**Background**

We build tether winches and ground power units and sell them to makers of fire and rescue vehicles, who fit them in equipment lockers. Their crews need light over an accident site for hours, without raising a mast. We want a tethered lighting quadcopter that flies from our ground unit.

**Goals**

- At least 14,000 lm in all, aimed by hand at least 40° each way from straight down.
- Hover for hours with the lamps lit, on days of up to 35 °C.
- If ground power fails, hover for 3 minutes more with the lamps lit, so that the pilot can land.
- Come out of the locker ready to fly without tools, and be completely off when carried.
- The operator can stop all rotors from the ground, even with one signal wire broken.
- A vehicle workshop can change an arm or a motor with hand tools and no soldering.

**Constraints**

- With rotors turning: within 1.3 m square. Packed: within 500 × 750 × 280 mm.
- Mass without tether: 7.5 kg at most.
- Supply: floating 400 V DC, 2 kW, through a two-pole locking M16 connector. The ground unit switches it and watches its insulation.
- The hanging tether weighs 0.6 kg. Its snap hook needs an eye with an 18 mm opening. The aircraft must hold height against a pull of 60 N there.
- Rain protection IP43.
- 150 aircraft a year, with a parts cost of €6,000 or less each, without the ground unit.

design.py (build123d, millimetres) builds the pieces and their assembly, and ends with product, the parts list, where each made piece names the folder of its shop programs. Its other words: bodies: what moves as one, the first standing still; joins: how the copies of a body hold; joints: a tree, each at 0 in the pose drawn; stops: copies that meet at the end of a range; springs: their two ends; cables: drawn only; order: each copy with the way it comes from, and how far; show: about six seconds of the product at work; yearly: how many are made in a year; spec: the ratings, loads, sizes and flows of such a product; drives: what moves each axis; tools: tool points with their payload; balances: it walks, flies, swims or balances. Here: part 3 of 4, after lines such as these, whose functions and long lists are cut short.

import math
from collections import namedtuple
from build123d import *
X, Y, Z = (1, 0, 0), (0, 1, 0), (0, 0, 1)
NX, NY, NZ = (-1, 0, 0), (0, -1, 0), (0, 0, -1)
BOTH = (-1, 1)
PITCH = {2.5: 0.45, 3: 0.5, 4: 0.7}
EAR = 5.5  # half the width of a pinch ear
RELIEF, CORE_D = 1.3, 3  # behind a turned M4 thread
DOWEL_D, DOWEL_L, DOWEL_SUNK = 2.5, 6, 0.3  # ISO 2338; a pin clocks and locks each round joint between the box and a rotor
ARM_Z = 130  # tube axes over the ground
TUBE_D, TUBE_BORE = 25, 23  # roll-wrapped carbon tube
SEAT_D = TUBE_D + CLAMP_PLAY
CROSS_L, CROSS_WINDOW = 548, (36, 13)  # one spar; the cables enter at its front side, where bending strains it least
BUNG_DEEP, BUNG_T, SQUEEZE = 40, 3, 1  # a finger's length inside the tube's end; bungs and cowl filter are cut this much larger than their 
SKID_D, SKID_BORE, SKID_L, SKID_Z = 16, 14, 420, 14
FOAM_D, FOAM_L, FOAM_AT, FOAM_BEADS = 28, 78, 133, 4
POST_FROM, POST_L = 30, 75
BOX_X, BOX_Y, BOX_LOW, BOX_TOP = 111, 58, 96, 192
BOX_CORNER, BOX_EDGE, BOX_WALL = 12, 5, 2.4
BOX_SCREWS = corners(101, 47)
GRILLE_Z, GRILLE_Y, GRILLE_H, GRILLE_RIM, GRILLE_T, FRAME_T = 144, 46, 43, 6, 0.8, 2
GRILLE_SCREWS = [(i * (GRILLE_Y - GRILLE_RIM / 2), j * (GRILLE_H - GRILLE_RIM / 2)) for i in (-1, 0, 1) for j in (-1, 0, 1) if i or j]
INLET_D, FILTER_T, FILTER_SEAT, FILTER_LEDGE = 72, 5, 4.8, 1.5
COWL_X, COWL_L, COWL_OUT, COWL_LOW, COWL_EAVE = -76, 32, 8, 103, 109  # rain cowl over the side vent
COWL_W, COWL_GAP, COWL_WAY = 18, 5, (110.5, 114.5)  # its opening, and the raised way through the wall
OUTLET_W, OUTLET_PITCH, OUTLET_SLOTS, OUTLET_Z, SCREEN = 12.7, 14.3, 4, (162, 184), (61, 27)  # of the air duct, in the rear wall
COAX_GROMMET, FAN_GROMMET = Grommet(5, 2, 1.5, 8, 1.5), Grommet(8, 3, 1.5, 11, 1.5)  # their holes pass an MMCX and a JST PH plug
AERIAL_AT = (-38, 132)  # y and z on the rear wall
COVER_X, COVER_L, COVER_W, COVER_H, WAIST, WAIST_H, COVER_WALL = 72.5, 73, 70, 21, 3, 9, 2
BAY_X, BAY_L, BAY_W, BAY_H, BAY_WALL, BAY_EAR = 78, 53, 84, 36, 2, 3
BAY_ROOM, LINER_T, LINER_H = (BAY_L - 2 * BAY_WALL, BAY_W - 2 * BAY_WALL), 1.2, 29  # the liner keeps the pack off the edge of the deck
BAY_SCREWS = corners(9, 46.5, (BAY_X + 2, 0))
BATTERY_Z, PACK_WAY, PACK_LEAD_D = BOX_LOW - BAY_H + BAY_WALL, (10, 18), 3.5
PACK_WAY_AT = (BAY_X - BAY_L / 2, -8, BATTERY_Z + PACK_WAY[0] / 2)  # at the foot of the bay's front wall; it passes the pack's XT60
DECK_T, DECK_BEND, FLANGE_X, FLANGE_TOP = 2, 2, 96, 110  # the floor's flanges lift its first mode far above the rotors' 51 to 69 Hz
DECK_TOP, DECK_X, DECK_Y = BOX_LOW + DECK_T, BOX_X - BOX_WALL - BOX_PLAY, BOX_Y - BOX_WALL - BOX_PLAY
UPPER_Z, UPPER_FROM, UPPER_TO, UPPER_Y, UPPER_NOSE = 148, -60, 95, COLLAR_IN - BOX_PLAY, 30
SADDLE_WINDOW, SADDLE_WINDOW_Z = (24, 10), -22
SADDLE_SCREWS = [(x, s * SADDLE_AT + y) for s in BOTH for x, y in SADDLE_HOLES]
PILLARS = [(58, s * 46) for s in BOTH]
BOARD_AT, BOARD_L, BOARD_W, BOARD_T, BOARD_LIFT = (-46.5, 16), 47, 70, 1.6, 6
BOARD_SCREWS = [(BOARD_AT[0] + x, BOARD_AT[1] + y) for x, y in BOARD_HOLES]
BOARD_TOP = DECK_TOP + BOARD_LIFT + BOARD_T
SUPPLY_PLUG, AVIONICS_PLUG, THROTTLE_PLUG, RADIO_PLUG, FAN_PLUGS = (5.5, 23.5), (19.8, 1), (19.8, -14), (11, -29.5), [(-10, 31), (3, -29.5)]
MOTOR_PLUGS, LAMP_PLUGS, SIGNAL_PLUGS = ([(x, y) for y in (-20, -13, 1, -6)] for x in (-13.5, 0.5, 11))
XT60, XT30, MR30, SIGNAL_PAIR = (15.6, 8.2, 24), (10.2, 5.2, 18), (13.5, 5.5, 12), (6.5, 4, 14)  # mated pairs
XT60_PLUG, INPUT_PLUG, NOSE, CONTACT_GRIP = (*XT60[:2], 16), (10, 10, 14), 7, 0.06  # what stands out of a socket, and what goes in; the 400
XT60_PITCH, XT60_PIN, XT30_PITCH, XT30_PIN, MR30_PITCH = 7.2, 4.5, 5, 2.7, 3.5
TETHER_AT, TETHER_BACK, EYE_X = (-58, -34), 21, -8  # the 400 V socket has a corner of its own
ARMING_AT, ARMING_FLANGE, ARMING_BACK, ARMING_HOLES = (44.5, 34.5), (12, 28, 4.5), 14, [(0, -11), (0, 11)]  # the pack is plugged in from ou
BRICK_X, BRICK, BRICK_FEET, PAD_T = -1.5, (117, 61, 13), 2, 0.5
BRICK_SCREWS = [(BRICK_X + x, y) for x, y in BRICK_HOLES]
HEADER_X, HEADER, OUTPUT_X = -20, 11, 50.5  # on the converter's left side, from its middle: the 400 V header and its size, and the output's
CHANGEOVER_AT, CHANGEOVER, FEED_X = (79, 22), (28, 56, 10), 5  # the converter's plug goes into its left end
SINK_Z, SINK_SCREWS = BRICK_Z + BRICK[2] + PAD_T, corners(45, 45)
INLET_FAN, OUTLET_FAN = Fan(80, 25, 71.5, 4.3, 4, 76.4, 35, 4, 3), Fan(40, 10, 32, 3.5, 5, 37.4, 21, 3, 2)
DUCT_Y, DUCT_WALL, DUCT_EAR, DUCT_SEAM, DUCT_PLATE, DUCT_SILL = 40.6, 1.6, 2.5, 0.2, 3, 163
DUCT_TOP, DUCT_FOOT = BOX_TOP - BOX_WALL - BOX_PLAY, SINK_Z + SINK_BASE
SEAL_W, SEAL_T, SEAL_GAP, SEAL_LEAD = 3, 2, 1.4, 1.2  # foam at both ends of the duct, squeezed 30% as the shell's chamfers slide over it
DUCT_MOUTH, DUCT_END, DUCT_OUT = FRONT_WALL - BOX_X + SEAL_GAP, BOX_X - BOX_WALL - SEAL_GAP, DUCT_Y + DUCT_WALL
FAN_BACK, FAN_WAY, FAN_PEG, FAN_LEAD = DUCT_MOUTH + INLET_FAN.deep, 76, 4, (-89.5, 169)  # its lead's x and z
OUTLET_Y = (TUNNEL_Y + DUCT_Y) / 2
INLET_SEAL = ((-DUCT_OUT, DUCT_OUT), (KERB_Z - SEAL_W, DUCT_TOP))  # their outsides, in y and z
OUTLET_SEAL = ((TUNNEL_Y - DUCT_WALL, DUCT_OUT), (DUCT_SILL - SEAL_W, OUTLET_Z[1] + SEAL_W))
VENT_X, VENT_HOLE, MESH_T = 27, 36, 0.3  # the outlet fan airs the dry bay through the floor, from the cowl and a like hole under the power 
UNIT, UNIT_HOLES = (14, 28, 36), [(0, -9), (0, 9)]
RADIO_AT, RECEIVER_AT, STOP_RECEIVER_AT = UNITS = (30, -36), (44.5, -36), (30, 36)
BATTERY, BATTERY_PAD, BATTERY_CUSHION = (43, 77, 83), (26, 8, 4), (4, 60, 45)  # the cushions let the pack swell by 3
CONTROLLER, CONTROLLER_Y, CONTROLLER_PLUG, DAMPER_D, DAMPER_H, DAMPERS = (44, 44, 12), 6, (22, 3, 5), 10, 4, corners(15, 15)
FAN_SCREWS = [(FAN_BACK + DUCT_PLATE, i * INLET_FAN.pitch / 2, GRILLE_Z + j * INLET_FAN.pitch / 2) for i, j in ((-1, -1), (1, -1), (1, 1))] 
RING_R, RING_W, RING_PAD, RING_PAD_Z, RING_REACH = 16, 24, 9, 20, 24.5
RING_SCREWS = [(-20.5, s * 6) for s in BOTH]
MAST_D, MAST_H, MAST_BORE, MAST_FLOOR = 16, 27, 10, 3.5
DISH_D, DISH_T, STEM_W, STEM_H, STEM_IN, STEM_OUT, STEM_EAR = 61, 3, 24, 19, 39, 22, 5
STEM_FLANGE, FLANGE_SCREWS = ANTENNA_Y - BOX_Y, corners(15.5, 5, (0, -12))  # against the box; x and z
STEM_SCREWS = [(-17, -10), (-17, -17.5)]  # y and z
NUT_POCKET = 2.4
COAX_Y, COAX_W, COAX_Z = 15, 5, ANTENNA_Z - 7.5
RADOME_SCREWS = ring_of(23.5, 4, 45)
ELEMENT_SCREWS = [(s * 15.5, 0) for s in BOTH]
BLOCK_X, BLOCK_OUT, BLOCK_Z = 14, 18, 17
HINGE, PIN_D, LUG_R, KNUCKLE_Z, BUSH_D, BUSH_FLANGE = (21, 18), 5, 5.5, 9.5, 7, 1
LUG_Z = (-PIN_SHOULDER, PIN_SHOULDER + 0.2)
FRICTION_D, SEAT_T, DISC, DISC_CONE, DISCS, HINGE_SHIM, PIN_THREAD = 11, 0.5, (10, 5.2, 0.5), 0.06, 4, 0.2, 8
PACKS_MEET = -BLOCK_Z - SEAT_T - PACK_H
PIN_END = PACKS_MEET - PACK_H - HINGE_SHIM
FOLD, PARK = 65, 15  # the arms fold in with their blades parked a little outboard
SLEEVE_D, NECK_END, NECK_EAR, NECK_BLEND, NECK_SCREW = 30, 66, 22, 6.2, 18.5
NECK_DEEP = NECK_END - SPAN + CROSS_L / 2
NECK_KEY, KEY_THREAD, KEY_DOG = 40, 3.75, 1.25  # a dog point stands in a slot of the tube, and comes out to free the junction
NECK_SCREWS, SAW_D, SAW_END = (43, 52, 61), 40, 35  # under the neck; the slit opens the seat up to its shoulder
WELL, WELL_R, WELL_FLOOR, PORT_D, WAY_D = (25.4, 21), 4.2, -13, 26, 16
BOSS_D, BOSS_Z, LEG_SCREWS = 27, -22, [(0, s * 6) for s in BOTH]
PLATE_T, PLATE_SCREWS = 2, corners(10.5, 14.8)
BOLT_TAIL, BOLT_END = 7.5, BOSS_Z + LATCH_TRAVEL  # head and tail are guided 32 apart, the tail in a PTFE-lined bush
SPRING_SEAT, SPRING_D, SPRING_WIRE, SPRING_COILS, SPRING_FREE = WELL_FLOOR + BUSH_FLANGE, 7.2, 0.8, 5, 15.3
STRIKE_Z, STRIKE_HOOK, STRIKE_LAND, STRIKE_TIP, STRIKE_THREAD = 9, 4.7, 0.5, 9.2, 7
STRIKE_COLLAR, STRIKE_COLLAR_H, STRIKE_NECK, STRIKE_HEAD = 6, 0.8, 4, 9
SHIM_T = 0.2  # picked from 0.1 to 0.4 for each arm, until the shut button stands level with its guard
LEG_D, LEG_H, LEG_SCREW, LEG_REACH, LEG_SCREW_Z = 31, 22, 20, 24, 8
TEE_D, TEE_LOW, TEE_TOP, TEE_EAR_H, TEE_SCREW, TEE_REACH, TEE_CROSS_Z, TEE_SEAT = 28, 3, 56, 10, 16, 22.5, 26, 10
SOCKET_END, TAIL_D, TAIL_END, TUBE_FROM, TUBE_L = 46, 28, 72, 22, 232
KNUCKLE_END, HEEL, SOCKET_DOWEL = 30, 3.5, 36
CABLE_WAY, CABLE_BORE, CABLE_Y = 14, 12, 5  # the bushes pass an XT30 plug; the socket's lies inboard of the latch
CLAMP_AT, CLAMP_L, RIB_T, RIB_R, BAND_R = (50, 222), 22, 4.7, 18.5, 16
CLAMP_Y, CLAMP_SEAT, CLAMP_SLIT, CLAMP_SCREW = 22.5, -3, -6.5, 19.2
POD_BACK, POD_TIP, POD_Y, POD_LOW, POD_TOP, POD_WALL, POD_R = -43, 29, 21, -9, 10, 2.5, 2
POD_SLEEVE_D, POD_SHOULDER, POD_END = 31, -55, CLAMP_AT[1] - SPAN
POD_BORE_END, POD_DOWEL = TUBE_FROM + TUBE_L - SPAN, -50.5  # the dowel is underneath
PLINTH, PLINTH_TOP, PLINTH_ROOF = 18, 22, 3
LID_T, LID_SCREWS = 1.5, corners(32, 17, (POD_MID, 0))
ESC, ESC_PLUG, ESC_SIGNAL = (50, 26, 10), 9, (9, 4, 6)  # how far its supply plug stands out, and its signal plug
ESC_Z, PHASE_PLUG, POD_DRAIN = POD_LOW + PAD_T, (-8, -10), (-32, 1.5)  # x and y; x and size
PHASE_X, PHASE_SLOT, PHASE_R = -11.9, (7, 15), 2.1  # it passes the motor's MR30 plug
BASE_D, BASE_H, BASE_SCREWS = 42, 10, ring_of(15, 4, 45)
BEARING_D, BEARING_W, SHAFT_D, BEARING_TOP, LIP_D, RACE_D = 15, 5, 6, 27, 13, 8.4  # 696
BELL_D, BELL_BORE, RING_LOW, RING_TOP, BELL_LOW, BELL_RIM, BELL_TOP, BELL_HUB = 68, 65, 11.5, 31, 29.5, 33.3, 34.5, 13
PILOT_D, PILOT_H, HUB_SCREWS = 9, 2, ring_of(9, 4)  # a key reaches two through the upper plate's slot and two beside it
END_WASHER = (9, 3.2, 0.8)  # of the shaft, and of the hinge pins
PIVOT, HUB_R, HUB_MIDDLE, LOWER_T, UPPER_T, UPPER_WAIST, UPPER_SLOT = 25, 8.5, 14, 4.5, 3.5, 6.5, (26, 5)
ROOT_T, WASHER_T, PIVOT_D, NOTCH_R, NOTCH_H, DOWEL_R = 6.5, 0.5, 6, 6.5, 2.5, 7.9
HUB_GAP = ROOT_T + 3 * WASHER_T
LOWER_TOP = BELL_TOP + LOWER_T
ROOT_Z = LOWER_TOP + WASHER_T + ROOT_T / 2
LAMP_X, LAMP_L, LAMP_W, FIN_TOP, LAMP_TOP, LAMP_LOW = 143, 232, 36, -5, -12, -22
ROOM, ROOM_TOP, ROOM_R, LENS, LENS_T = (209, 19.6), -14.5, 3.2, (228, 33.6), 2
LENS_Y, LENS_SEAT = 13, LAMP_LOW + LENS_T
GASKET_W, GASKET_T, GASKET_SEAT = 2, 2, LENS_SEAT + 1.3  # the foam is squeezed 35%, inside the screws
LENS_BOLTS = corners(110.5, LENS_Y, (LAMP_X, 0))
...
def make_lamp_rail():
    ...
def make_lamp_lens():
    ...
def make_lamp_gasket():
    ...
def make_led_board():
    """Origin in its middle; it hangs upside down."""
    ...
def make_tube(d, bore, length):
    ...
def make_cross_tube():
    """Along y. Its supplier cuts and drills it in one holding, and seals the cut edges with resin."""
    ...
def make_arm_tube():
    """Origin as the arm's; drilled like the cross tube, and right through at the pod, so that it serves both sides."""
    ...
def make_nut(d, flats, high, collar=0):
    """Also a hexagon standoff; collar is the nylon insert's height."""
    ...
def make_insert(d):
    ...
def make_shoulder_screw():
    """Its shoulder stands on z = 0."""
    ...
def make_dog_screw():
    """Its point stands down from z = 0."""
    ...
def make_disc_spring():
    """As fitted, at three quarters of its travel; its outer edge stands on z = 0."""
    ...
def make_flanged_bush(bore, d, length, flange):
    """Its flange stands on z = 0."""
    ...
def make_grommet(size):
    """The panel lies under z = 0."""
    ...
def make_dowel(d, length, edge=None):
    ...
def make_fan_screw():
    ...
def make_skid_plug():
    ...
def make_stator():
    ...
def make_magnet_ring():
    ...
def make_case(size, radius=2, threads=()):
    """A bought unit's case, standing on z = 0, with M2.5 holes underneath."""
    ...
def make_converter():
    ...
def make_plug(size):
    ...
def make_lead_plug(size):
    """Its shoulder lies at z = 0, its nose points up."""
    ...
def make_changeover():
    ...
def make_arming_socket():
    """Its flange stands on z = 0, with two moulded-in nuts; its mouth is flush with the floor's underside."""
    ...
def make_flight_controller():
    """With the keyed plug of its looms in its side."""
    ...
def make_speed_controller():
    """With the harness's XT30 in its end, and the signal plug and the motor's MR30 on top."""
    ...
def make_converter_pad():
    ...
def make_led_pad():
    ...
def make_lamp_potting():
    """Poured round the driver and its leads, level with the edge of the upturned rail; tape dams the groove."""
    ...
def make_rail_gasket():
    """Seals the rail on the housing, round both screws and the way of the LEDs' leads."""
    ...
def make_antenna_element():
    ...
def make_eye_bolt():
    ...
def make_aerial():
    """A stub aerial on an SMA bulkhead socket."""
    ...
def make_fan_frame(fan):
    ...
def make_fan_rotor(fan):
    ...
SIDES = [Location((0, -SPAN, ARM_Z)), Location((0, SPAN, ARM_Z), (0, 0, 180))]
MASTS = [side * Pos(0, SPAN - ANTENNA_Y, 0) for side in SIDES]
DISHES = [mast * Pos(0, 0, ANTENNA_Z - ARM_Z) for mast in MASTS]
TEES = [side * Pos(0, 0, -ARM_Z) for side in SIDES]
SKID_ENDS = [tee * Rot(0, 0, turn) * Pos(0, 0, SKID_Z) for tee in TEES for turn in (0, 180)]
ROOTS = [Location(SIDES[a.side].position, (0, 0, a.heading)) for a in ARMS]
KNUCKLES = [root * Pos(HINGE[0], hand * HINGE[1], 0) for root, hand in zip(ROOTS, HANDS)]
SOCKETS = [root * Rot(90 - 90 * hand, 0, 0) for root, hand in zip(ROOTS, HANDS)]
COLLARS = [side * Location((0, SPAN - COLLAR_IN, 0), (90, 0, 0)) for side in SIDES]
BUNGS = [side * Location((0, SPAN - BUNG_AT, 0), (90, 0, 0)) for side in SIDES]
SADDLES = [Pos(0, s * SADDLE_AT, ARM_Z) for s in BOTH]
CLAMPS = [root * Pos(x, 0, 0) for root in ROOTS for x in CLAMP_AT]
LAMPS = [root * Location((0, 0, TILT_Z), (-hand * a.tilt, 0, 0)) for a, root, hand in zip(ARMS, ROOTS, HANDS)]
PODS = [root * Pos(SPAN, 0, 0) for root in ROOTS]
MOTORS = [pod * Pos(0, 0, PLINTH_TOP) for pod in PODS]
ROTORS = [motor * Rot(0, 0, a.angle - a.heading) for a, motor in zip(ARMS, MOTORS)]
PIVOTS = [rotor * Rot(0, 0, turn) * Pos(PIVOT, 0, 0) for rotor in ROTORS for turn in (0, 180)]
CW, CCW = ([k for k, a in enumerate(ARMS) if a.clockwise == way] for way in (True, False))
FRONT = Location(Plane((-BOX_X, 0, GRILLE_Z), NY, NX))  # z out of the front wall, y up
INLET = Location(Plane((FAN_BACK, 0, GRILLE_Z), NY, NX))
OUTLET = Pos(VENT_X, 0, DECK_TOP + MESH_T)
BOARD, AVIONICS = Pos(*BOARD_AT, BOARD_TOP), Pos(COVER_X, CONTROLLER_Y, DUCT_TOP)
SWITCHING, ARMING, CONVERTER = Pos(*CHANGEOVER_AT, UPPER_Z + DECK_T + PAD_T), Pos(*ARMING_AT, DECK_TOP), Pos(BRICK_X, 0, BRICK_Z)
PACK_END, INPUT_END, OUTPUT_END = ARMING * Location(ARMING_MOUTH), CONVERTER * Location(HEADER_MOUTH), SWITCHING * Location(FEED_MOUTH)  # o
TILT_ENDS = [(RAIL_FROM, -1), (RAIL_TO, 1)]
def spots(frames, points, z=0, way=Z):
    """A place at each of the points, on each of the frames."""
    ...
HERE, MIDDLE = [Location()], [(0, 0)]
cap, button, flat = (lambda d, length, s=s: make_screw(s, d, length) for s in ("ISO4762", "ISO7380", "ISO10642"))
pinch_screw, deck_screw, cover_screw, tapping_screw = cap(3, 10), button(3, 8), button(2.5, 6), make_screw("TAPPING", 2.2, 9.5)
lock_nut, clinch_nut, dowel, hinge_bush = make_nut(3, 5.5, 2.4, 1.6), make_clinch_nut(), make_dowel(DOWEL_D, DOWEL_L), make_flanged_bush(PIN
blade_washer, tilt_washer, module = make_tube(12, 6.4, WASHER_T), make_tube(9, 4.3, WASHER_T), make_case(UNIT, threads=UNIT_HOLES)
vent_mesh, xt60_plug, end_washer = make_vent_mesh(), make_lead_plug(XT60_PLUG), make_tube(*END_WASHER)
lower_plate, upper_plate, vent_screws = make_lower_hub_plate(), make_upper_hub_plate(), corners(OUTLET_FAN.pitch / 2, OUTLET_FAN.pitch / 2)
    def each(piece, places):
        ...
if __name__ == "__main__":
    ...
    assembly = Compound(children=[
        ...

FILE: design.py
        Location((EYE_X, 0, BOX_LOW), (180, 0, 90)) * make_eye_bolt(),  # Tether eye-1
        Pos(EYE_X, 0, DECK_TOP) * make_tube(12, 6.4, 1.6),  # Eye washer-1
        Pos(EYE_X, 0, DECK_TOP + 1.6) * make_nut(6, 10, 5.2, 1.8),  # Eye nut-1
        ARMING * make_arming_socket(),  # Arming socket-1
        *each(cover_screw, spots([ARMING], ARMING_HOLES, -DECK_T, NZ)),  # Arming socket screw
        PACK_END * xt60_plug,  # Arming plug-1
        Pos(*BOARD_AT, DECK_TOP + MESH_T) * vent_mesh,  # Intake mesh-1
        OUTLET * vent_mesh,  # Outlet mesh-1
        OUTLET * make_fan_frame(OUTLET_FAN),  # Outlet fan frame-1
        OUTLET * make_fan_rotor(OUTLET_FAN),  # Outlet fan rotor-1
        *each(button(3, 16), spots([OUTLET], vent_screws, -DECK_T - MESH_T, NZ)),  # Outlet fan screw
        *each(make_nut(3, 5.5, 2.4), spots([OUTLET], vent_screws, OUTLET_FAN.deep)),  # Outlet fan nut
        *each(make_tube_saddle(), SADDLES),  # Tube saddle
        *each(dowel, spots(SADDLES, MIDDLE, SADDLE_WINDOW_Z + SADDLE_WINDOW[1] / 2)),  # Saddle dowel
        *each(deck_screw, spots(HERE, SADDLE_SCREWS + PILLARS, BOX_LOW, NZ)),  # Floor screw
        Pos(*RADIO_AT, DECK_TOP) * module,  # Radio-1
        Pos(*RECEIVER_AT, DECK_TOP) * module,  # Satellite receiver-1
        Pos(*STOP_RECEIVER_AT, DECK_TOP) * module,  # Stop receiver-1
        *each(cover_screw, spots([Pos(*at) for at in UNITS], UNIT_HOLES, BOX_LOW, NZ)),  # Unit screw
        *each(button(3, 16), spots(HERE, BOARD_SCREWS, BOX_LOW, NZ)),  # Board screw
        *each(make_nut(3, 5.5, BOARD_LIFT), spots(HERE, BOARD_SCREWS, DECK_TOP)),  # Board standoff
        BOARD * Pos(0, 0, -BOARD_T) * make_power_board(),  # Power board-1
        BOARD * Location((*SUPPLY_PLUG, 0), (0, 0, 90)) * make_plug(XT60),  # Supply plug-1
        *each(make_plug(XT30), spots([BOARD], MOTOR_PLUGS)),  # Drive plug
        *each(lock_nut, spots(HERE, BOARD_SCREWS, BOARD_TOP)),  # Board nut
        *each(make_nut(3, 5.5, UPPER_Z - DECK_TOP), spots(HERE, PILLARS, DECK_TOP)),  # Deck standoff
        Pos(0, 0, ARM_Z) * make_cross_tube(),  # Cross tube-1
        *each(make_tube_bung(), BUNGS),  # Tube bung
        *each(make_plug(XT30), [bung * Location(seat) for bung in BUNGS for seat in bung_seats((BUNG_T - XT30[2]) / 2)[0]]),  # Arm plug

        *each(make_plug(SIGNAL_PAIR), [bung * Location(seat) for bung in BUNGS for seat in bung_seats((BUNG_T - SIGNAL_PAIR[2]) / 2)[1]]),  # Arm signal plug
        *each(make_tube_cap(), SADDLES),  # Tube cap
        Pos(0, 0, UPPER_Z) * make_upper_deck(),  # Upper deck-1
        *each(clinch_nut, spots(HERE, BRICK_SCREWS, UPPER_Z, NZ)),  # Converter nut
        *each(button(3, 25), spots(HERE, SADDLE_SCREWS, UPPER_Z + DECK_T)),  # Cap screw
        *each(deck_screw, spots(HERE, PILLARS, UPPER_Z + DECK_T)),  # Upper deck screw
        SWITCHING * Pos(0, 0, -PAD_T) * make_case((*CHANGEOVER[:2], PAD_T)),  # Changeover pad-1
        SWITCHING * make_changeover(),  # Changeover module-1
        CONVERTER * make_converter(),  # Converter-1
        INPUT_END * make_lead_plug(INPUT_PLUG),  # Converter input plug-1
        OUTPUT_END * xt60_plug,  # Converter output plug-1
        Pos(BRICK_X, 0, SINK_Z - PAD_T) * make_converter_pad(),  # Converter pad-1
        Pos(BRICK_X, 0, SINK_Z) * make_heat_sink(),  # Heat sink-1
        *each(cap(3, 25), spots(HERE, BRICK_SCREWS, DUCT_FOOT)),  # Converter screw
        make_air_duct(),  # Air duct-1
        Location(Plane.YZ.offset(DUCT_MOUTH - SEAL_T)) * make_duct_gasket(INLET_SEAL),  # Inlet gasket-1
        Location(Plane.YZ.offset(DUCT_END)) * make_duct_gasket(OUTLET_SEAL),  # Outlet gasket-1
        toward((FAN_LEAD[0], DUCT_Y, FAN_LEAD[1]), NY) * make_grommet(FAN_GROMMET),  # Fan grommet-1
        *each(cover_screw, spots([Pos(BRICK_X, 0)], SINK_SCREWS, DUCT_FOOT + DUCT_EAR)),  # Duct screw
        INLET * make_fan_frame(INLET_FAN),  # Inlet fan frame-1
        INLET * make_fan_rotor(INLET_FAN),  # Inlet fan rotor-1
        *each(make_fan_screw(), spots(HERE, FAN_SCREWS, way=X)),  # Inlet fan screw
        *each(make_dowel(DAMPER_D, DAMPER_H), spots([AVIONICS], DAMPERS)),  # Damper
        AVIONICS * Pos(0, 0, DAMPER_H) * make_flight_controller(),  # Flight controller-1
        *each(make_case(BATTERY_PAD, 1), [Pos(BAY_X, s * 18, UPPER_Z - BATTERY_PAD[2]) for s in BOTH]),  # Battery pad
        Pos(BAY_X, 0, BATTERY_Z) * make_case(BATTERY, 3),  # Battery-1
        Pos(BAY_X, 0, BOX_LOW) * make_battery_bay(),  # Battery bay-1
        Location(PACK_WAY_AT, (0, 90, 0)) * make_pack_bung(),  # Pack bung-1
        *each(make_case(BATTERY_CUSHION, 0.5), [Pos(BAY_X + s * (BAY_ROOM[0] - BATTERY_CUSHION[0]) / 2, 0, BATTERY_Z + PACK_WAY[0] + SQUEEZE) for s in BOTH]),  # Battery cushion
        *each(deck_screw, spots(HERE, BAY_SCREWS, BOX_LOW - BAY_EAR, NZ)),  # Bay screw
        make_box_shell(),  # Box shell-1
        *each(make_insert(3), spots(HERE, BOX_SCREWS, DECK_TOP, NZ)),  # Shell insert
        *each(deck_screw, spots(HERE, BOX_SCREWS, BOX_LOW, NZ)),  # Shell screw
        FRONT * make_grille(),  # Grille-1
        FRONT * Pos(0, 0, GRILLE_T) * make_grille_frame(),  # Grille frame-1
        *each(make_insert(2.5), spots([FRONT], GRILLE_SCREWS)),  # Grille insert
        *each(cover_screw, spots([FRONT], GRILLE_SCREWS, GRILLE_T + FRAME_T)),  # Grille screw
        FRONT * Pos(0, 0, -FILTER_SEAT) * make_filter_grid(),  # Filter grid-1
        FRONT * Pos(0, 0, (GRILLE_T - FILTER_SEAT - FILTER_T) / 2) * make_dowel(INLET_D, FILTER_T, 0.2),  # Inlet filter-1
        Location(Plane((BOX_X - MESH_T, OUTLET_Y, sum(OUTLET_Z) / 2), Y, X)) * make_case((*SCREEN, MESH_T)),  # Duct screen-1
        Pos(COWL_X, -BOX_Y - COWL_GAP / 2, COWL_LOW) * make_case((COWL_W + SQUEEZE, COWL_GAP + SQUEEZE, COWL_EAVE - COWL_LOW), 0.2),  # Cowl filter-1
        toward((BOX_X, *AERIAL_AT), X) * make_aerial(),  # Aerial-1
        toward((BOX_X - BOX_WALL, *AERIAL_AT), NX) * make_nut(6.3, 8, 2),  # Aerial nut-1
        Pos(COVER_X, 0, BOX_TOP) * make_controller_cover(),  # Controller cover-1

        *each(make_tube_collar(), COLLARS),  # Tube collar
        *each(make_grommet(COAX_GROMMET), spots(COLLARS, [(0, COAX_Z - ARM_Z)], COAX_GROMMET.panel)),  # Antenna grommet
        *each(make_antenna_clamp(), MASTS),  # Antenna clamp
        *each(pinch_screw, spots(MASTS, RING_SCREWS, -EAR, NZ)),  # Antenna clamp screw
        *each(make_antenna_post(), spots(MASTS, MIDDLE, RING_PAD_Z)),  # Antenna post
        *each(cap(4, 12), spots(MASTS, MIDDLE, RING_PAD_Z + MAST_FLOOR)),  # Antenna post screw
        *each(make_antenna_base(), DISHES),  # Antenna base
        *each(cap(3, 12), spots(DISHES, [(STEM_EAR, y, z) for y, z in STEM_SCREWS], way=X)),  # Antenna base screw
        *each(lock_nut, [dish * Location(Plane((NUT_POCKET - STEM_EAR, y, z), Y, NX)) for dish in DISHES for y, z in STEM_SCREWS]),  # Antenna base nut
        *each(tapping_screw, spots(DISHES, [(x, STEM_IN, z) for x, z in FLANGE_SCREWS], way=NY)),  # Antenna flange screw
        *each(make_antenna_element(), DISHES),  # Antenna element
        *each(cover_screw, spots(DISHES, ELEMENT_SCREWS, -DISH_T, NZ)),  # Element screw
        *each(make_radome(), DISHES),  # Radome
        *each(tapping_screw, spots(DISHES, RADOME_SCREWS, -DISH_T, NZ)),  # Radome screw
        *each(make_junction(), SIDES),  # Junction
        *each(pinch_screw, spots(SIDES, [(EAR, y, -NECK_SCREW) for y in NECK_SCREWS], way=X)),  # Junction screw
        *each(make_dog_screw(), spots(SIDES, [(SEAT_D / 2, NECK_KEY)], way=X)),  # Junction set screw
        *each(make_flanged_bush(14, WAY_D, 12, 22), spots(SIDES, [(0, NECK_END - NECK_DEEP, 0)], way=Y)),  # Junction cable bush
        *each(make_latch_plate(), SIDES),  # Latch plate
        *each(cover_screw, spots(SIDES, PLATE_SCREWS, BLOCK_Z + PLATE_T)),  # Latch plate screw
        *each(hinge_bush, spots(ROOTS, [(BOLT_TAIL, 0)], WELL_FLOOR)),  # Latch bush
        *each(make_latch_spring(), spots(ROOTS, [(BOLT_TAIL, 0)], SPRING_SEAT)),  # Latch spring
        *each(make_latch_button(), ROOTS),  # Latch button
        *each(make_leg_socket(), SIDES),  # Leg socket
        *each(cap(4, 10), spots(SIDES, LEG_SCREWS, POST_FROM + POST_L - ARM_Z, NZ)),  # Leg socket screw
        *each(pinch_screw, spots(SIDES, [(-EAR, -LEG_SCREW)], BOSS_Z + 1 - LEG_H + LEG_SCREW_Z, NX)),  # Leg pinch screw
        *each(make_tube(TUBE_D, TUBE_BORE, POST_L), spots(TEES, MIDDLE, POST_FROM)),  # Leg post
        *each(make_skid_tee(), TEES),  # Skid tee
        *each(pinch_screw, spots(TEES, [(TEE_SCREW, -EAR)], TEE_TOP - TEE_EAR_H / 2, NY)),  # Tee pinch screw
        *each(cap(3, 20), spots(TEES, [(0, -TEE_SEAT)], TEE_CROSS_Z, NY)),  # Skid screw
        *each(make_tube(SKID_D, SKID_BORE, SKID_L), spots(TEES, [(-SKID_L / 2, 0)], SKID_Z, X)),  # Skid
        *each(make_foot_sleeve(), spots(SKID_ENDS, [(FOAM_AT, 0)], way=X)),  # Foot sleeve
        *each(make_skid_plug(), spots(SKID_ENDS, [(SKID_L / 2, 0)], way=X)),  # Skid plug
        *each(make_hinge_pin(), KNUCKLES),  # Hinge pin
        *each(make_tube(DISC[0], PIN_D, SEAT_T), spots(KNUCKLES, MIDDLE, -BLOCK_Z, NZ)),  # Hinge washer
        *each(make_disc_spring(), [at * toward((0, 0, PACKS_MEET + s * k * DISC[2]), (0, 0, s)) for at in KNUCKLES for s in (1, -1) for k in range(DISCS)[::-s]]),  # Hinge spring
        *each(make_tube(DISC[0], PIN_D, HINGE_SHIM), spots(KNUCKLES, MIDDLE, PIN_END)),  # Hinge shim
        *each(end_washer, spots(KNUCKLES, MIDDLE, PIN_END, NZ)),  # Hinge end washer
        *each(cap(3, 8), spots(KNUCKLES, MIDDLE, PIN_END - END_WASHER[2], NZ)),  # Hinge screw

        *each(make_arm_socket(), SOCKETS),  # Arm socket
        *each(hinge_bush, spots(KNUCKLES, MIDDLE, KNUCKLE_Z)),  # Hinge bush
        *each(make_tube(BUSH_D, PIN_D, 5), spots(KNUCKLES, MIDDLE, 0.3 - KNUCKLE_Z)),  # Lower hinge bush
        *each(make_tube(FRICTION_D, 5.3, BUSH_FLANGE), spots(KNUCKLES, MIDDLE, LUG_Z[0])),  # Friction washer
        *each(make_tube(STRIKE_COLLAR, 4.1, SHIM_T), spots(ROOTS, [(BLOCK_X, 0)], STRIKE_Z, NX)),  # Strike shim
        *each(make_strike(), spots(ROOTS, [(BLOCK_X - SHIM_T, 0)], STRIKE_Z, NX)),  # Strike
        *each(make_tube(CABLE_WAY, CABLE_BORE, TUBE_FROM - BLOCK_X), spots(SOCKETS, [(BLOCK_X, CABLE_Y)], way=X)),  # Socket cable bush
        *each(make_arm_tube(), SOCKETS),  # Arm tube
        *each(dowel, spots(SOCKETS, [(SOCKET_DOWEL, DOWEL_SUNK - SLEEVE_D / 2)], way=Y)),  # Socket dowel
        *each(make_lamp_clamp(), CLAMPS),  # Lamp clamp
        *each(cap(3, 8), spots(CLAMPS, [(CLAMP_L / 2, CLAMP_SCREW)], CLAMP_SEAT)),  # Lamp clamp screw
        *each(make_pod(), PODS),  # Pod
        *each(dowel, spots(PODS, [(POD_DOWEL, 0)], DOWEL_SUNK - POD_SLEEVE_D / 2)),  # Pod dowel
        *each(make_flanged_bush(CABLE_BORE, CABLE_WAY, 9, 20), spots(PODS, [(POD_BORE_END, 0)], way=NX)),  # Pod cable bush
        *each(make_phase_bung(), [pod * Pos(PHASE_X, 0, PLINTH_TOP - PLINTH_ROOF) for pod in PODS]),  # Phase bung
        *each(make_pod_cover(), [pod * Pos(0, 0, POD_LOW - LID_T) for pod in PODS]),  # Pod cover
        *each(cover_screw, spots(PODS, LID_SCREWS, POD_LOW - LID_T, NZ)),  # Pod cover screw
        *each(make_case((*ESC[:2], PAD_T)), [pod * Pos(0, 0, POD_LOW) for pod in PODS]),  # Speed controller pad
        *each(make_speed_controller(), [pod * Pos(0, 0, ESC_Z) for pod in PODS]),  # Speed controller
        *each(make_motor_base(), MOTORS),  # Motor base
        *each(pinch_screw, spots(MOTORS, BASE_SCREWS, -PLINTH_ROOF, NZ)),  # Motor screw
        *each(make_stator(), MOTORS),  # Stator
        *each(make_bearing_spacer(), spots(MOTORS, MIDDLE, BEARING_W)),  # Bearing spacer
        *each(make_tube(BEARING_D, 9.1, BEARING_W), [m * Pos(0, 0, z) for m in MOTORS for z in (0, BEARING_TOP - BEARING_W)]),  # Bearing outer ring

        *each(make_tube(8.9, SHAFT_D, BEARING_W), [m * Pos(0, 0, z) for m in MOTORS for z in (0, BEARING_TOP - BEARING_W)]),  # Bearing inner ring
        *each(make_shaft_spacer(), spots(ROTORS, MIDDLE, BEARING_W)),  # Shaft spacer
        *each(make_motor_shaft(), ROTORS),  # Motor shaft
        *each(end_washer, spots(ROTORS, MIDDLE, -END_WASHER[2])),  # Shaft washer
        *each(deck_screw, spots(ROTORS, MIDDLE, -END_WASHER[2], NZ)),  # Shaft screw
        *each(make_motor_bell(), ROTORS),  # Motor bell
        *each(make_magnet_ring(), ROTORS),  # Magnet ring
        *each(lower_plate, [ROTORS[k] * Pos(0, 0, BELL_TOP) for k in CW]),  # Lower hub plate red
        *each(lower_plate, [ROTORS[k] * Pos(0, 0, BELL_TOP) for k in CCW]),  # Lower hub plate dark
        *each(upper_plate, [ROTORS[k] * Pos(0, 0, LOWER_TOP + HUB_GAP) for k in CW]),  # Upper hub plate red
        *each(upper_plate, [ROTORS[k] * Pos(0, 0, LOWER_TOP + HUB_GAP) for k in CCW]),  # Upper hub plate dark
        *each(flat(3, 10), spots(ROTORS, HUB_SCREWS, LOWER_TOP)),  # Hub screw
        *each(dowel, spots(PIVOTS, [(-DOWEL_R, 0)], LOWER_TOP + NOTCH_H - DOWEL_L)),  # Blade stop
        *each(make_blade_sleeve(), spots(PIVOTS, MIDDLE, LOWER_TOP)),  # Blade sleeve
        *each(blade_washer, [p * Pos(0, 0, z) for p in PIVOTS for z in (LOWER_TOP, ROOT_Z + ROOT_T / 2)]),  # Blade washer
        *each(blade_washer, spots(PIVOTS, MIDDLE, LOWER_TOP + HUB_GAP - WASHER_T)),  # Blade spring
        *each(flat(3, 16), spots(PIVOTS, MIDDLE, LOWER_TOP + HUB_GAP + UPPER_T)),  # Blade screw
        *each(make_blade_cw(), [PIVOTS[2 * k + i] * Pos(0, 0, ROOT_Z) for k in CW for i in (0, 1)]),  # Blade CW
        *each(make_blade_ccw(), [PIVOTS[2 * k + i] * Pos(0, 0, ROOT_Z) for k in CCW for i in (0, 1)]),  # Blade CCW

        *each(make_lamp_housing(), LAMPS),  # Lamp housing
        *each(make_lamp_rail(), LAMPS),  # Lamp rail
        *each(make_case(DRIVER, 1), [lamp * Pos(DRIVER_X, 0, DRIVER_Z) for lamp in LAMPS]),  # Lamp driver
        *each(make_lamp_potting(), LAMPS),  # Lamp potting
        *each(make_rail_gasket(), LAMPS),  # Rail gasket
        *each(make_case(LAMP_PLUG, 1.5), [lamp * Pos(LAMP_PLUG_X, GROOVE_Y, LAMP_TOP) for lamp in LAMPS]),  # Lamp plug
        *each(make_led_pad(), LAMPS),  # LED pad
        *each(make_led_board(), [lamp * Location((LAMP_X, 0, ROOM_TOP - PAD_T), (180, 0, 0)) for lamp in LAMPS]),  # LED board
        *each(button(3, 10), spots(LAMPS, RAIL_SCREWS, ROOM_TOP - PAD_T - BOARD_T, NZ)),  # Rail screw
        *each(make_lamp_gasket(), [lamp * Pos(0, 0, (LENS_SEAT + GASKET_SEAT - GASKET_T) / 2) for lamp in LAMPS]),  # Lamp gasket
        *each(make_lamp_lens(), [lamp * Pos(0, 0, LAMP_LOW) for lamp in LAMPS]),  # Lamp lens
        *each(button(3, 16), spots(LAMPS, LENS_BOLTS, LAMP_LOW, NZ)),  # Lens bolt
        *each(lock_nut, spots(LAMPS, LENS_BOLTS, LAMP_TOP)),  # Lens nut
        *each(cover_screw, spots(LAMPS, LENS_SCREWS, LAMP_LOW, NZ)),  # Lens screw
        *each(tilt_washer, [lamp * toward((x, 0, 0), (s, 0, 0)) for lamp in LAMPS for x, s in TILT_ENDS]),  # Tilt washer
        *each(tilt_washer, [lamp * toward((x + s * (WASHER_T + RIB_T), 0, 0), (s, 0, 0)) for lamp in LAMPS for x, s in TILT_ENDS]),  # Tilt spring
        *each(make_shoulder_screw(), [lamp * toward((x, 0, 0), (s, 0, 0)) for lamp in LAMPS for x, s in TILT_ENDS]),  # Tilt screw
    ])


# ---------------------------------------------------------------- product

def point(frame, *at):
    return [round(v, 3) for v in (frame * Pos(*at)).position]


def along(frame, way):
    return [round(v, 5) for v in (frame * Pos(*way)).position - frame.position]


def of(piece, k=0, each=1):
    """The copies of a piece that belong to the k-th arm, side or blade."""
    return [f"{piece}-{k * each + i + 1}" for i in range(each)]


def one(piece, k=0):
    return f"{piece}-{k + 1}"


def hub_plate(level, k):
    return one(f"{level} hub plate red", CW.index(k)) if k in CW else one(f"{level} hub plate dark", CCW.index(k))


def blade(k, i):
    return one("Blade CW", 2 * CW.index(k) + i) if k in CW else one("Blade CCW", 2 * CCW.index(k) + i)


def parking(arm, hand):
    return (arm.heading + 90 + hand * PARK - arm.angle + 180) % 360 - 180


def made(name, material, finish, **more):
    return {name: {"folder": name.lower().replace(" ", "_"), "material": material, "finish": finish, **more}}


def unit(name, sold_as, material, finish, grams, **more):
    return {name: {"bought": sold_as, "material": material, "finish": finish, "grams": grams, **more}}


def thread(male, d, pitch, z0, z1, at=(0, 0)):
    return {"male": male, "d": d, "pitch": pitch, "from": [*at, z0], "to": [*at, z1]}


def put(copies, frame=None, way=Z, travel=40, **more):
    copies = [copies] if isinstance(copies, str) else copies
    return {"put": copies, "from": along(frame, way), "travel": travel, **more} if frame else {"put": copies}


def group(name, *steps):
    return {"group": name, "steps": list(steps)}


def cable(d, finish, *through):
    return {"d": d, "finish": finish, "through": [[body, list(at), list(way)] for body, at, way in through]}


def coil(body, frame, radius, pitch, turns):
    """A cable's slack: loose turns about the frame's z."""
    quarters = [frame * Location((0, 0, pitch * q / 4), (0, 0, 90 * q)) for q in range(round(4 * turns) + 1)]
    return [(body, point(at, radius, 0, 0), along(at, (0, 2 * math.pi * radius / pitch, 1))) for at in quarters]


ALU, HARD_ALU, SHEET_ALU, PROFILE_ALU = "aluminium 6061-T6", "aluminium 7075-T6", "aluminium 5052-H32", "aluminium 6063-T6"
STEEL, BLACK, MATT, RED, CARBON = "stainless steel 303", "#1b1b1d anodised aluminium", "#242427 plastic", "#d2304c anodised aluminium", "#333336 plastic"
HARD_STEEL, BUSH_PLASTIC, DRY_BEARING = "stainless steel 420", "filled pa6 with solid lubricant", "steel-backed dry bearing BB0505, 5 x 7 x 5 with a 10 mm collar"
# Carbon meets aluminium through a film of epoxy in the bonded joints, and of insulating jointing compound in the clamps
# Threads in metal, of strikes and rotors above all, are set with medium threadlocker; not those through the lens or in the shell, which it would craze
STANDARD = {
    "ISO4762 M3x8": ["Lamp clamp screw", "Hinge screw"], "ISO4762 M3x12": ["Antenna base screw"], "ISO4762 M3x20": ["Skid screw"],
    "ISO4762 M3x10": ["Motor screw", "Antenna clamp screw", "Junction screw", "Leg pinch screw", "Tee pinch screw"],
    "ISO4762 M3x25": ["Converter screw"], "ISO7380 M3x25": ["Cap screw"], "ISO4762 M4x10": ["Leg socket screw"], "ISO4762 M4x12": ["Antenna post screw"],
    "ISO7380 M2.5x6": ["Unit screw", "Duct screw", "Grille screw", "Element screw", "Latch plate screw", "Pod cover screw", "Lens screw", "Arming socket screw"],
    "ISO7380 M3x8": ["Floor screw", "Upper deck screw", "Bay screw", "Shell screw", "Shaft screw"],
    "ISO7380 M3x10": ["Rail screw"], "ISO7380 M3x16": ["Lens bolt", "Outlet fan screw", "Board screw"],
    "ISO10642 M3x10": ["Hub screw"], "ISO10642 M3x16": ["Blade screw"],
    "TAPPING 2.2x9.5": ["Antenna flange screw", "Radome screw"], "CLINCH M3": ["Bay nut", "Converter nut"],
    "ISO10511 M3": ["Antenna base nut", "Lens nut", "Board nut"], "ISO4032 M3": ["Outlet fan nut"], "ISO7040 M6": ["Eye nut"],
    "ISO7089 M6": ["Eye washer"], "DIN137 M4": ["Tilt spring"],
    "INSERT M3x4": ["Shell insert"], "INSERT M2.5x4": ["Grille insert"], "ISO2338 2.5x6": ["Blade stop", "Saddle dowel", "Socket dowel", "Pod dowel"],
    "BEARING 696": ["Bearing outer ring", "Bearing inner ring"]}
# Each bell is balanced with its magnet ring, blades are paired to 0.05 g, and each propeller is balanced on its hub
MOTOR_KIT = "frameless brushless outrunner motor 6012, 24 slots, 28 poles, 160 rpm/V, 48 V, 1.0 N m continuous, 520 W"
TETHER_SOCKET, AERIAL = "locking circular socket M16, 2 poles, 500 V 10 A", "stub aerial 2.4 GHz on SMA bulkhead socket"
LARGE_WASHER, VENT_MESH, XT60_ON_LEAD = "large washer ISO7093 M3, 9 x 0.8, stainless", "woven fan filter mesh 40 x 40, 0.5 mm openings, self-adhesive border", "XT60 cable plug with its sheath, 60 A"
FANS = {"Inlet": "axial fan 80 x 80 x 25, 48 V, 79 m3/h, 67 Pa, 4 W, IP55", "Outlet": "axial fan 40 x 40 x 10, 12 V, 11 m3/h, 1 W"}
UNIT_THREADS = [thread(False, 2.5, 0.45, 0, 6, at) for at in UNIT_HOLES]

pieces = {
    **made("Box shell", "ASA", MATT), **made("Controller cover", "ASA", MATT), **made("Battery bay", "ASA", MATT), **made("Tube collar", "ASA", MATT),
    **made("Air duct", "ASA", MATT), **made("Filter grid", "stainless steel 304", "stainless steel"),
    **made("Phase bung", "foam", "black foam"), **made("Pack bung", "foam", "black foam"), **made("Inlet gasket", "foam", "black foam"), **made("Outlet gasket", "foam", "black foam"),
    **made("Antenna base", "ASA", MATT), **made("Radome", "ASA", MATT), **made("Grille", "stainless steel 304", "stainless steel"), **made("Grille frame", SHEET_ALU, BLACK),
    **made("Floor deck", SHEET_ALU, BLACK), **made("Upper deck", SHEET_ALU, BLACK), **made("Tube saddle", ALU, BLACK), **made("Tube cap", ALU, BLACK),
    **made("Heat sink", PROFILE_ALU, "aluminium"), **made("Power board", "FR4", "green plastic"), **made("LED board", "FR4", "white plastic"),
    **made("Antenna clamp", ALU, BLACK), **made("Antenna post", ALU, BLACK), **made("Junction", ALU, "aluminium"), **made("Latch plate", ALU, "#6c6f76 anodised aluminium"),
    **made("Latch button", HARD_STEEL, "stainless steel"), **made("Latch spring", "stainless steel 304", "stainless steel"),
    **made("Strike", HARD_STEEL, "stainless steel", threads=[thread(True, 4, PITCH[4], -RELIEF, -STRIKE_THREAD)]),
    **made("Hinge pin", HARD_STEEL, "stainless steel"),

    **made("Leg socket", ALU, BLACK), **made("Skid tee", ALU, BLACK), **made("Foot sleeve", "foam", "#2b2827 foam"), **made("Tube bung", "foam", "black foam"),
    **made("Arm socket", ALU, "aluminium", threads=[{"male": False, "d": 4, "pitch": PITCH[4], "from": [BLOCK_X, 0, s * STRIKE_Z], "to": [TUBE_FROM, 0, s * STRIKE_Z]} for s in BOTH]),
    **made("Lamp clamp", ALU, BLACK), **made("Pod", ALU, BLACK), **made("Pod cover", SHEET_ALU, BLACK), **made("Motor base", ALU, BLACK), **made("Bearing spacer", ALU, "aluminium"),
    **made("Motor bell", ALU, BLACK), **made("Motor shaft", HARD_STEEL, "stainless steel"), **made("Shaft spacer", ALU, "aluminium"), **made("Blade sleeve", STEEL, "stainless steel"),
    **{f"{level} hub plate {tone}": {"folder": f"{level.lower()}_hub_plate", "material": HARD_ALU, "finish": finish} for level in ("Lower", "Upper") for tone, finish in (("red", RED), ("dark", BLACK))},
    **made("Blade CW", "PA6-GF30", "#a9a9af plastic"), **made("Blade CCW", "PA6-GF30", "#a9a9af plastic"),
    **made("Lamp housing", PROFILE_ALU, BLACK), **made("Lamp rail", ALU, BLACK), **made("Lamp lens", "PC", "clear"), **made("Lamp gasket", "foam", "black foam"),
    **{name: {"bought": size, "finish": "brass" if "INSERT" in size else "stainless steel"} for size, names in STANDARD.items() for name in names},
    **unit("Cross tube", f"carbon fibre tube 25 x 23 x {CROSS_L}, cut and drilled", "carbon fibre", CARBON, 63), **unit("Arm tube", f"carbon fibre tube 25 x 23 x {TUBE_L}, cut and drilled", "carbon fibre", CARBON, 27),
    **unit("Leg post", f"carbon fibre tube 25 x 23 x {POST_L}", "carbon fibre", CARBON, 9), **unit("Skid", f"carbon fibre tube 16 x 14 x {SKID_L}", "carbon fibre", "#55555a plastic", 31),
    **unit("Skid plug", "round tube plug 16 x 1", "HDPE", "black plastic", 1),
    **unit("Hinge bush", DRY_BEARING, "steel, bronze and PTFE", "zinc steel", 0.9), **unit("Latch bush", DRY_BEARING, "steel, bronze and PTFE", "zinc steel", 0.9),
    **unit("Lower hinge bush", "wrapped composite bush 5 x 7 x 5", "steel, bronze and PTFE", "zinc steel", 0.7),
    **unit("Friction washer", "friction washer 5.3 x 11 x 1, moulded brake lining", "phenolic friction lining", "brown plastic", 0.14),
    **unit("Hinge spring", "disc spring DIN 2093 A, 10 x 5.2 x 0.5, 325 N, stainless", "stainless spring steel 301", "stainless steel", 0.22, flexible=True),
    **unit("Hinge washer", f"shim ring 5 x 10 x {SEAT_T}, stainless, DIN 988", "stainless spring steel 301", "stainless steel", 0.23),
    **unit("Hinge shim", f"shim ring 5 x 10 x {HINGE_SHIM}, stainless, DIN 988", "stainless spring steel 301", "stainless steel", 0.09),
    **unit("Shaft washer", LARGE_WASHER, "stainless steel 304", "stainless steel", 0.35), **unit("Hinge end washer", LARGE_WASHER, "stainless steel 304", "stainless steel", 0.35),
    **unit("Junction set screw", "set screw with dog point ISO 4028, M4 x 5, stainless", "stainless steel 304", "stainless steel", 0.3, threads=[thread(True, 4, PITCH[4], 0, KEY_THREAD)]),
    **unit("Strike shim", f"precision washer 4 x 6 x {SHIM_T}, stainless", "stainless steel 304", "stainless steel", 0.03),
    **unit("Junction cable bush", "flanged plain bush 14 x 16 x 12, flange 22, plastic", BUSH_PLASTIC, "dark grey plastic", 1.08),
    **unit("Socket cable bush", "plain bush 12 x 14 x 8, plastic", BUSH_PLASTIC, "dark grey plastic", 0.47),
    **unit("Pod cable bush", "flanged plain bush 12 x 14 x 9, flange 20, plastic", BUSH_PLASTIC, "dark grey plastic", 0.76),
    **unit("Antenna grommet", "rubber grommet for a 5 mm hole, 5 x 2, 1.5 mm panel", "rubber", "black rubber", 0.2, flexible=True),
    **unit("Fan grommet", "rubber grommet for an 8 mm hole, 8 x 3, 1.5 mm panel", "rubber", "black rubber", 0.4, flexible=True),
    **unit("Outlet mesh", VENT_MESH, "stainless steel 304", "stainless steel", 1), **unit("Intake mesh", VENT_MESH, "stainless steel 304", "stainless steel", 1),
    **unit("Duct screen", "woven insect screen 61 x 27, 0.9 mm openings, 70% open, self-adhesive border", "stainless steel 304", "blackened steel", 0.6),
    **unit("Cowl filter", "filter foam block 19 x 6 x 6, 45 ppi", "foam", "dark grey foam", 0.05),
    **unit("Blade washer", "thrust washer 6.4 x 12 x 0.5, PA6", "PA6", "white plastic", 0.05), **unit("Tilt washer", "thrust washer 4.3 x 9 x 0.5, PA6", "PA6", "white plastic", 0.03),
    **unit("Blade spring", "three-wave spring washer 6.4 x 12 x 0.2, 60 N at 0.5 high", "stainless spring steel 301", "stainless steel", 0.13),  # 120 N mm; a blade weighs 30
    **unit("Inlet fan screw", "countersunk self-tapping fan screw 5 x 12", "stainless steel 304", "stainless steel", 1.5, threads=[thread(True, 5, -1.6, -2, -12)]),
    **unit("Inlet filter", f"open-cell filter foam disc {INLET_D} x {FILTER_T}, 45 ppi", "foam", "dark grey foam", 0.6),
    **unit("Tilt screw", "stainless shoulder bolt 4 x 6, M3", "stainless steel 304", "stainless steel", 1.7, threads=[thread(True, 3, 0.5, -1.5, -7)]),
    **unit("Stator", MOTOR_KIT, "electrical steel and copper", "copper", 152), **unit("Magnet ring", MOTOR_KIT, "steel and neodymium magnets", "#1b1b1d paint", 78),
    **unit("Speed controller", "brushless speed controller 12S 40 A with current limit, braking limited to 1.5 A and freewheeling from 54 V, PWM throttle, CAN telemetry and plugs, potted", "FR4", "dark blue plastic", 38),
    **unit("Speed controller pad", "thermal pad 50 x 26 x 0.5, adhesive both sides", "acrylic", "grey plastic", 1.5),
    **unit("LED pad", "thermal pad 204 x 19 x 0.5, insulating, adhesive both sides", "acrylic", "grey plastic", 4),
    **unit("Lamp driver", "LED driver module 48 V in, 27 V 1.3 A out, PWM dimming, derates from 60 C", "FR4", "black plastic", 8),
    **unit("Lamp potting", "two-part polyurethane potting resin, thermally conductive, 7 ml", "polyurethane resin", "black plastic", 9.5),
    **unit("Rail gasket", "closed acrylic sealing tape 166 x 13 x 0.5, thermally conductive, adhesive both sides, die-cut", "acrylic", "grey plastic", 1.6),
    **unit("Lamp plug", "sealed inline plug and socket, 3 poles, keyed, 3 A", "PA6", "black plastic", 1.5),
    **unit("Supply plug", "XT60 board plug with its cable socket, 60 A", "PA6 and brass", "yellow plastic", 7), **unit("Drive plug", "XT30 board socket with its cable plug, 30 A", "PA6 and brass", "yellow plastic", 2),
    **unit("Arm plug", "XT30 inline plug and socket, 30 A", "PA6 and brass", "yellow plastic", 2), **unit("Arm signal plug", "inline plug and socket, 4 poles, keyed and latching, 1 A", "PA6", "white plastic", 0.5),
    **unit("Arming socket", "XT60E panel socket with two M2.5 nuts, 60 A", "PA6 and brass", "black plastic", 6, threads=[thread(False, 2.5, 0.45, 0, ARMING_FLANGE[2], at) for at in ARMING_HOLES]),
    **unit("Arming plug", XT60_ON_LEAD, "PA6 and brass", "black plastic", 4), **unit("Converter output plug", XT60_ON_LEAD, "PA6 and brass", "black plastic", 4),
    **unit("Converter input plug", "touch-proof latching cable plug, 2 poles, keyed, 600 V 10 A", "PA6 and brass", "orange plastic", 2.5),
    **unit("Changeover module", "tether changeover module 60 V 60 A: ideal diode for the converter, two-way pack switch with 12S charger 1 A, soft-start bus switch with pack interlock and two monitored closed-loop stop channels, "
           "fused feed for the stop receiver, and outputs for pack voltage, current, tether and stop fault", "aluminium", "dark grey paint", 38),
    **unit("Changeover pad", "thermal pad 28 x 56 x 0.5, adhesive both sides", "acrylic", "grey plastic", 1.8),
    **unit("Stop receiver", "remote stop receiver 868 MHz, 9 to 60 V 0.5 W, with two latching relays that open to stop, a heartbeat output, and a hand transmitter with mushroom button", "ABS", "dark grey plastic", 18, threads=UNIT_THREADS),
    **unit("Converter", "isolated DC-DC converter module 400 V to 48 V, trimmed to 49.8 V, 2 kW, 96% efficient, with fuse, input header and output leads", "aluminium", "dark grey plastic", 290),
    **unit("Converter pad", "thermal pad 117 x 61 x 0.5, adhesive", "acrylic", "grey plastic", 8),
    **unit("Battery", "lithium polymer pack 12S 44.4 V 1.5 Ah 45C with fuse, balancing protection board and thermistor", "lithium polymer", "blue plastic", 517),
    **unit("Battery pad", "self-adhesive foam pad 26 x 8 x 4", "foam", "black foam", 0.3), **unit("Battery cushion", "self-adhesive foam pad 60 x 45 x 4", "foam", "black foam", 1.5),
    **unit("Flight controller", "flight controller with IMU, barometer and compass, 5 V 2.5 W", "ABS", "dark grey plastic", 45),
    **unit("Damper", "self-adhesive rubber damper 10 x 4", "rubber", "blue rubber", 0.4),
    **unit("Radio", "telemetry and control radio 2.4 GHz, 12 V 2 W", "aluminium", "dark grey paint", 30, threads=UNIT_THREADS),
    **unit("Satellite receiver", "two-antenna RTK GNSS receiver, 12 V 1 W", "aluminium", "dark grey paint", 30, threads=UNIT_THREADS),
    **unit("Antenna element", "helix GNSS antenna 38 x 38, active, 5 V 0.1 W", "FR4", "#b9853c plastic", 25, threads=[thread(False, 2.5, 0.45, 0, 5, at) for at in ELEMENT_SCREWS]),
    **unit("Tether socket", TETHER_SOCKET, "nickel brass", "black paint", 24, threads=[thread(True, 16, 1, 0, 7)]),
    **unit("Tether socket nut", TETHER_SOCKET, "nickel brass", "nickel", 3, threads=[thread(False, 16, 1, 0, 3)]),
    **unit("Tether eye", "eye bolt M6, 75 kg, stainless A2", "stainless steel 304", "stainless steel", 45, threads=[thread(True, 6, 1, -13, 0)]),
    **unit("Aerial", AERIAL, "brass", "black plastic", 5, threads=[thread(True, 6.3, 0.7, 0, -6)]),
    **unit("Aerial nut", AERIAL, "brass", "brass", 0.4, threads=[thread(False, 6.3, 0.7, 0, 2)]),
    **unit("Inlet fan frame", FANS["Inlet"], "pbt, glass-filled", "black plastic", 43.5), **unit("Inlet fan rotor", FANS["Inlet"], "pbt, glass-filled", "dark grey plastic", 30),
    **unit("Outlet fan frame", FANS["Outlet"], "pbt, glass-filled", "black plastic", 9.9), **unit("Outlet fan rotor", FANS["Outlet"], "pbt, glass-filled", "dark grey plastic", 6.8),
}
for name, high, grams in (("Board standoff", BOARD_LIFT, 1), ("Deck standoff", UPPER_Z - DECK_TOP, 8.8)):
    pieces |= unit(name, f"brass spacer M3 x {high}, hexagonal, tapped at both ends", "brass", "brass", grams, threads=[thread(False, 3, 0.5, end, high / 2) for end in (0, high)])

ORIGIN, BOARD_PLUGS = Location(), ["Supply plug-1", *of("Drive plug", 0, 4)]
bodies = {"frame": ["Floor deck-1"], "inlet fan": ["Inlet fan rotor-1"], "outlet fan": ["Outlet fan rotor-1"]}
joins = [*[[nut, "Floor deck-1", "press"] for nut in of("Bay nut", 0, 4)], *[[nut, "Upper deck-1", "press"] for nut in of("Converter nut", 0, 4)],
         *[[insert, "Box shell-1", "press"] for insert in of("Shell insert", 0, 4) + of("Grille insert", 0, 8)],  # knurled, and melted in with a hot tip
         *[[f"{name} mesh-1", "Floor deck-1", "glue"] for name in ("Outlet", "Intake")], ["Cowl filter-1", "Box shell-1", "press"], *[[on, "Box shell-1", "glue"] for on in ("Controller cover-1", "Duct screen-1")],
         *[[on, "Air duct-1", "glue"] for on in ("Inlet gasket-1", "Outlet gasket-1", "Heat sink-1")], ["Fan grommet-1", "Air duct-1", "snap"], ["Pack bung-1", "Battery bay-1", "press"],
         ["Arming plug-1", "Arming socket-1", "press"], ["Converter input plug-1", "Converter-1", "press"], ["Converter output plug-1", "Changeover module-1", "press"],
         *[[damper, to, "glue"] for damper in of("Damper", 0, 4) for to in ("Air duct-1", "Flight controller-1")],
         *[[foam, "Upper deck-1", "glue"] for foam in of("Battery pad", 0, 2)], *[[foam, "Battery bay-1", "glue"] for foam in of("Battery cushion", 0, 2)], ["Converter pad-1", "Converter-1", "glue"],
         *[["Changeover pad-1", to, "glue"] for to in ("Upper deck-1", "Changeover module-1")], *[[socket, "Power board-1", "solder"] for socket in BOARD_PLUGS]]
joints = [{"name": f"{name} fan", "type": "hinge", "on": "frame", "moves": f"{name} fan", "at": point(frame, 0, 0, 0), "axis": along(frame, Z)} for name, frame in (("inlet", INLET), ("outlet", OUTLET))]
drives, stops, springs, cables, order, side_steps = [], [], [], [], [], []

# Rails: 400 V DC, 5 A from the tether socket up to a plug on the converter, in a sheathed, double insulated pair that touches nothing on its way; it floats, is switched and watched
# by an insulation monitor in the ground case, and no other lead reaches that side. The converter (49.8 V, 40 A, 12 AWG, XT60) feeds the changeover module through an ideal diode.
# The pack (14 AWG, XT60 under the floor) floats on the bus at 4.15 V a cell through a two-way switch: it takes over without a break, is charged with 1 A at most, and takes back all that would lift the bus over 50 V.
# So braking, 200 J from full thrust to hover at 6 A in all, ends in the pack and lifts the bus by 0.7 V; with the bus switch open the speed controllers freewheel from 54 V, and the board's suppressor takes the spikes.
# Its output is the 48 V bus, 42 A, to the power board (XT60). From the board: 48 V, 11 A to each speed controller (XT30, 16 AWG), with its own PWM throttle line and the terminated CAN pair for telemetry;
# it drives its motor's three phases (MR30, 18 AWG); 48 V, 0.8 A (fused, 22 AWG) with the dimming line to each lamp driver, which gives its LED board 27 V, 1.3 A;
# 48 V (fused) to the inlet fan; 12 V, 0.35 A to the outlet fan, the radio and the satellite receiver with its antennas; 5 V, 0.5 A to the flight controller.
# Off: the pack's plug is the arming plug. Pulled, it leaves the pack with no load at all, and the bus switch open, with or without the tether. The aircraft is folded, carried and stored so.
# Stop: the mushroom button of the hand transmitter opens both relays of the stop receiver (48 V, 10 mA, fused, from the module behind the arming plug), and the module cuts all four drives, apart from radio and controller.
# Each channel is a closed loop with an end resistor, in a cable of its own with the receiver's feed and heartbeat. The bus comes on only with both loops whole and the heartbeat there.
# In flight one broken, shorted or unplugged channel leaves the stop to the other, is reported, and the controller lands. The module also reports the pack's voltage: under 48 V the controller won't take off.
# Several cores in one sleeve are drawn as one cable. The aerial's is the only lead to the shell; its loose turns let the shell be set aside.
SLEEVED, RED_LEAD, COAX = "black rubber", "red rubber", "#b07a50 plastic"
POLE_COLOURS = list(zip(BOTH, (RED_LEAD, SLEEVED)))


def pair(d, shift, *through):
    """A red and a black lead side by side."""
    return [cable(d, finish, *[(body, [round(v + s * step / 2, 3) for v, step in zip(at, shift)], way) for body, at, way in through]) for s, finish in POLE_COLOURS]


def plug(at, z=0):
    return point(BOARD, *at, z)


def fixed(*through):
    """Places and directions of a cable that stays on the frame."""
    return [("frame", at, way) for at, way in through]


def to_controller(k, x):
    """The end of the k-th loom: up through the notch of the upper deck at x, back along the converter, and up to the controller's plug with slack for the dampers."""
    lane, up, side = -37 - 3 * k, 75 + 4 * k, CONTROLLER_Y - CONTROLLER[1] / 2 - CONTROLLER_PLUG[1]
    return fixed(((x, lane, UPPER_Z + 1), Z), ((x + 10, lane, 160), X), ((up - 11, lane, 161), X), ((up, lane + 4, 174), (0, 0.3, 1)), ((up, side - 8, LOOM_Z - 8), Z), ((up, side, LOOM_Z), Y))


def under_tube(y, z=115.5):
    return fixed(((-3, y, z), X), ((14, y, z), X))


UNIT_TOP, UNIT_FACE = DECK_TOP + UNIT[2], RADIO_AT[1] + UNIT[1] / 2
LOOM_Z, BUS_Z = DUCT_TOP + DAMPER_H + CONTROLLER[2] / 2, UPPER_Z + DECK_T + PAD_T + CHANGEOVER[2] / 2
MODULE_X = [CHANGEOVER_AT[0] + s * CHANGEOVER[0] / 2 for s in BOTH]
SUPPLY_X, SUPPLY_Y, _ = plug(SUPPLY_PLUG)
BUS_D, BUS_PITCH = 4.5, 4.8
BUS_LANE, PACK_LANE, STOP_LANE = 44.5, 35.2, 44  # y of the pairs that leave the module's front
OUTPUT_BACK = point(OUTPUT_END, 0, 0, -XT60_PLUG[2])
cables += [
    cable(5, "orange rubber", *fixed(((*TETHER_AT, BOX_LOW + TETHER_BACK), Z), ((TETHER_AT[0], -41, 139), (0.1, -0.15, 1)), (point(INPUT_END, 0, 0, -INPUT_PLUG[2]), X))),
    *[cable(BUS_D, finish, *fixed(((start, -BRICK[1] / 2, BUS_Z), NY), (((start + end) / 2, (start - end - BRICK[1]) / 2, BUS_Z), X), *[((end, y, BUS_Z), Y) for y in (-BRICK[1] / 2, OUTPUT_BACK[1])]))
      for s, finish in POLE_COLOURS for start, end in [(BRICK_X + OUTPUT_X - s * BUS_PITCH / 2, OUTPUT_BACK[0] + s * XT60_PITCH / 2)]],
    *[cable(PACK_LEAD_D, SLEEVED, *fixed(*[((x, PACK_WAY_AT[1] - s * XT60_PITCH / 2, PACK_WAY_AT[2]), NX) for x in (BAY_X - BATTERY[0] / 2, PACK_WAY_AT[0])], ((38 - 2 * s, 7, 68.5), (0, 1, -0.2)),
                                        ((41.5 - s, 22.5 + 3.5 * s, 66), (0.25, 1, 0)), ((ARMING_AT[0], ARMING_AT[1] + s * XT60_PITCH / 2, BOX_LOW - XT60_PLUG[2]), Z))) for s in BOTH],
    *[cable(PACK_LEAD_D, finish, *fixed(((ARMING_AT[0], ARMING_AT[1] + s * XT60_PITCH / 2, DECK_TOP + ARMING_BACK), Z), ((ARMING_AT[0], PACK_LANE + s * 2, 143), Z), *[((x, PACK_LANE + s * 2, BUS_Z), X) for x in (57, MODULE_X[0])]))
      for s, finish in POLE_COLOURS],
    *[cable(BUS_D, finish, *fixed(*[((x, BUS_LANE + s * BUS_PITCH / 2, BUS_Z + 2.5), NX) for x in (MODULE_X[0], 30)], ((SUPPLY_X + 20, SUPPLY_Y + s * XT60_PITCH / 2, BUS_Z + 2), NX),
                                  *[((SUPPLY_X, SUPPLY_Y + s * XT60_PITCH / 2, z), NZ) for z in (BUS_Z - 18, BOARD_TOP + XT60[2])])) for s, finish in POLE_COLOURS],
    *[cable(2.5, SLEEVED, *fixed(((STOP_RECEIVER_AT[0] - 2, y, UNIT_TOP), Z), *[((x, y, BUS_Z - 2.4), X) for x in (42, MODULE_X[0])])) for y in (STOP_LANE - 1.5, STOP_LANE + 1.5)],
    *[cable(2.5, SLEEVED, *fixed((plug(at), Z), (plug(at, 6), Z), (plug((at[0] + 8, at[1]), 14), X)), *under_tube(y), *fixed(((x, -8, 128), (0, -0.8, 0.6)), ((x, -28 - 3 * k, 139), NY)), *to_controller(k, x))
      for k, (at, y, x) in enumerate(((AVIONICS_PLUG, 15, 39), (THROTTLE_PLUG, 2, 35)))],
    *[cable(2.5, SLEEVED, *fixed(((at[0], -37 - 3 * k, UNIT_TOP), Z)), *to_controller(k, x)) for k, at, x in ((2, RADIO_AT, 31), (3, RECEIVER_AT, 41))],
    cable(2, SLEEVED, *fixed(((MODULE_X[1], 0, BUS_Z), X), ((MODULE_X[1] + 7, -8, BUS_Z), NY), ((96, -27, 172), Z), ((90, -27, LOOM_Z - 8), Z), ((90, CONTROLLER_Y - CONTROLLER[1] / 2 - CONTROLLER_PLUG[1], LOOM_Z), Y))),
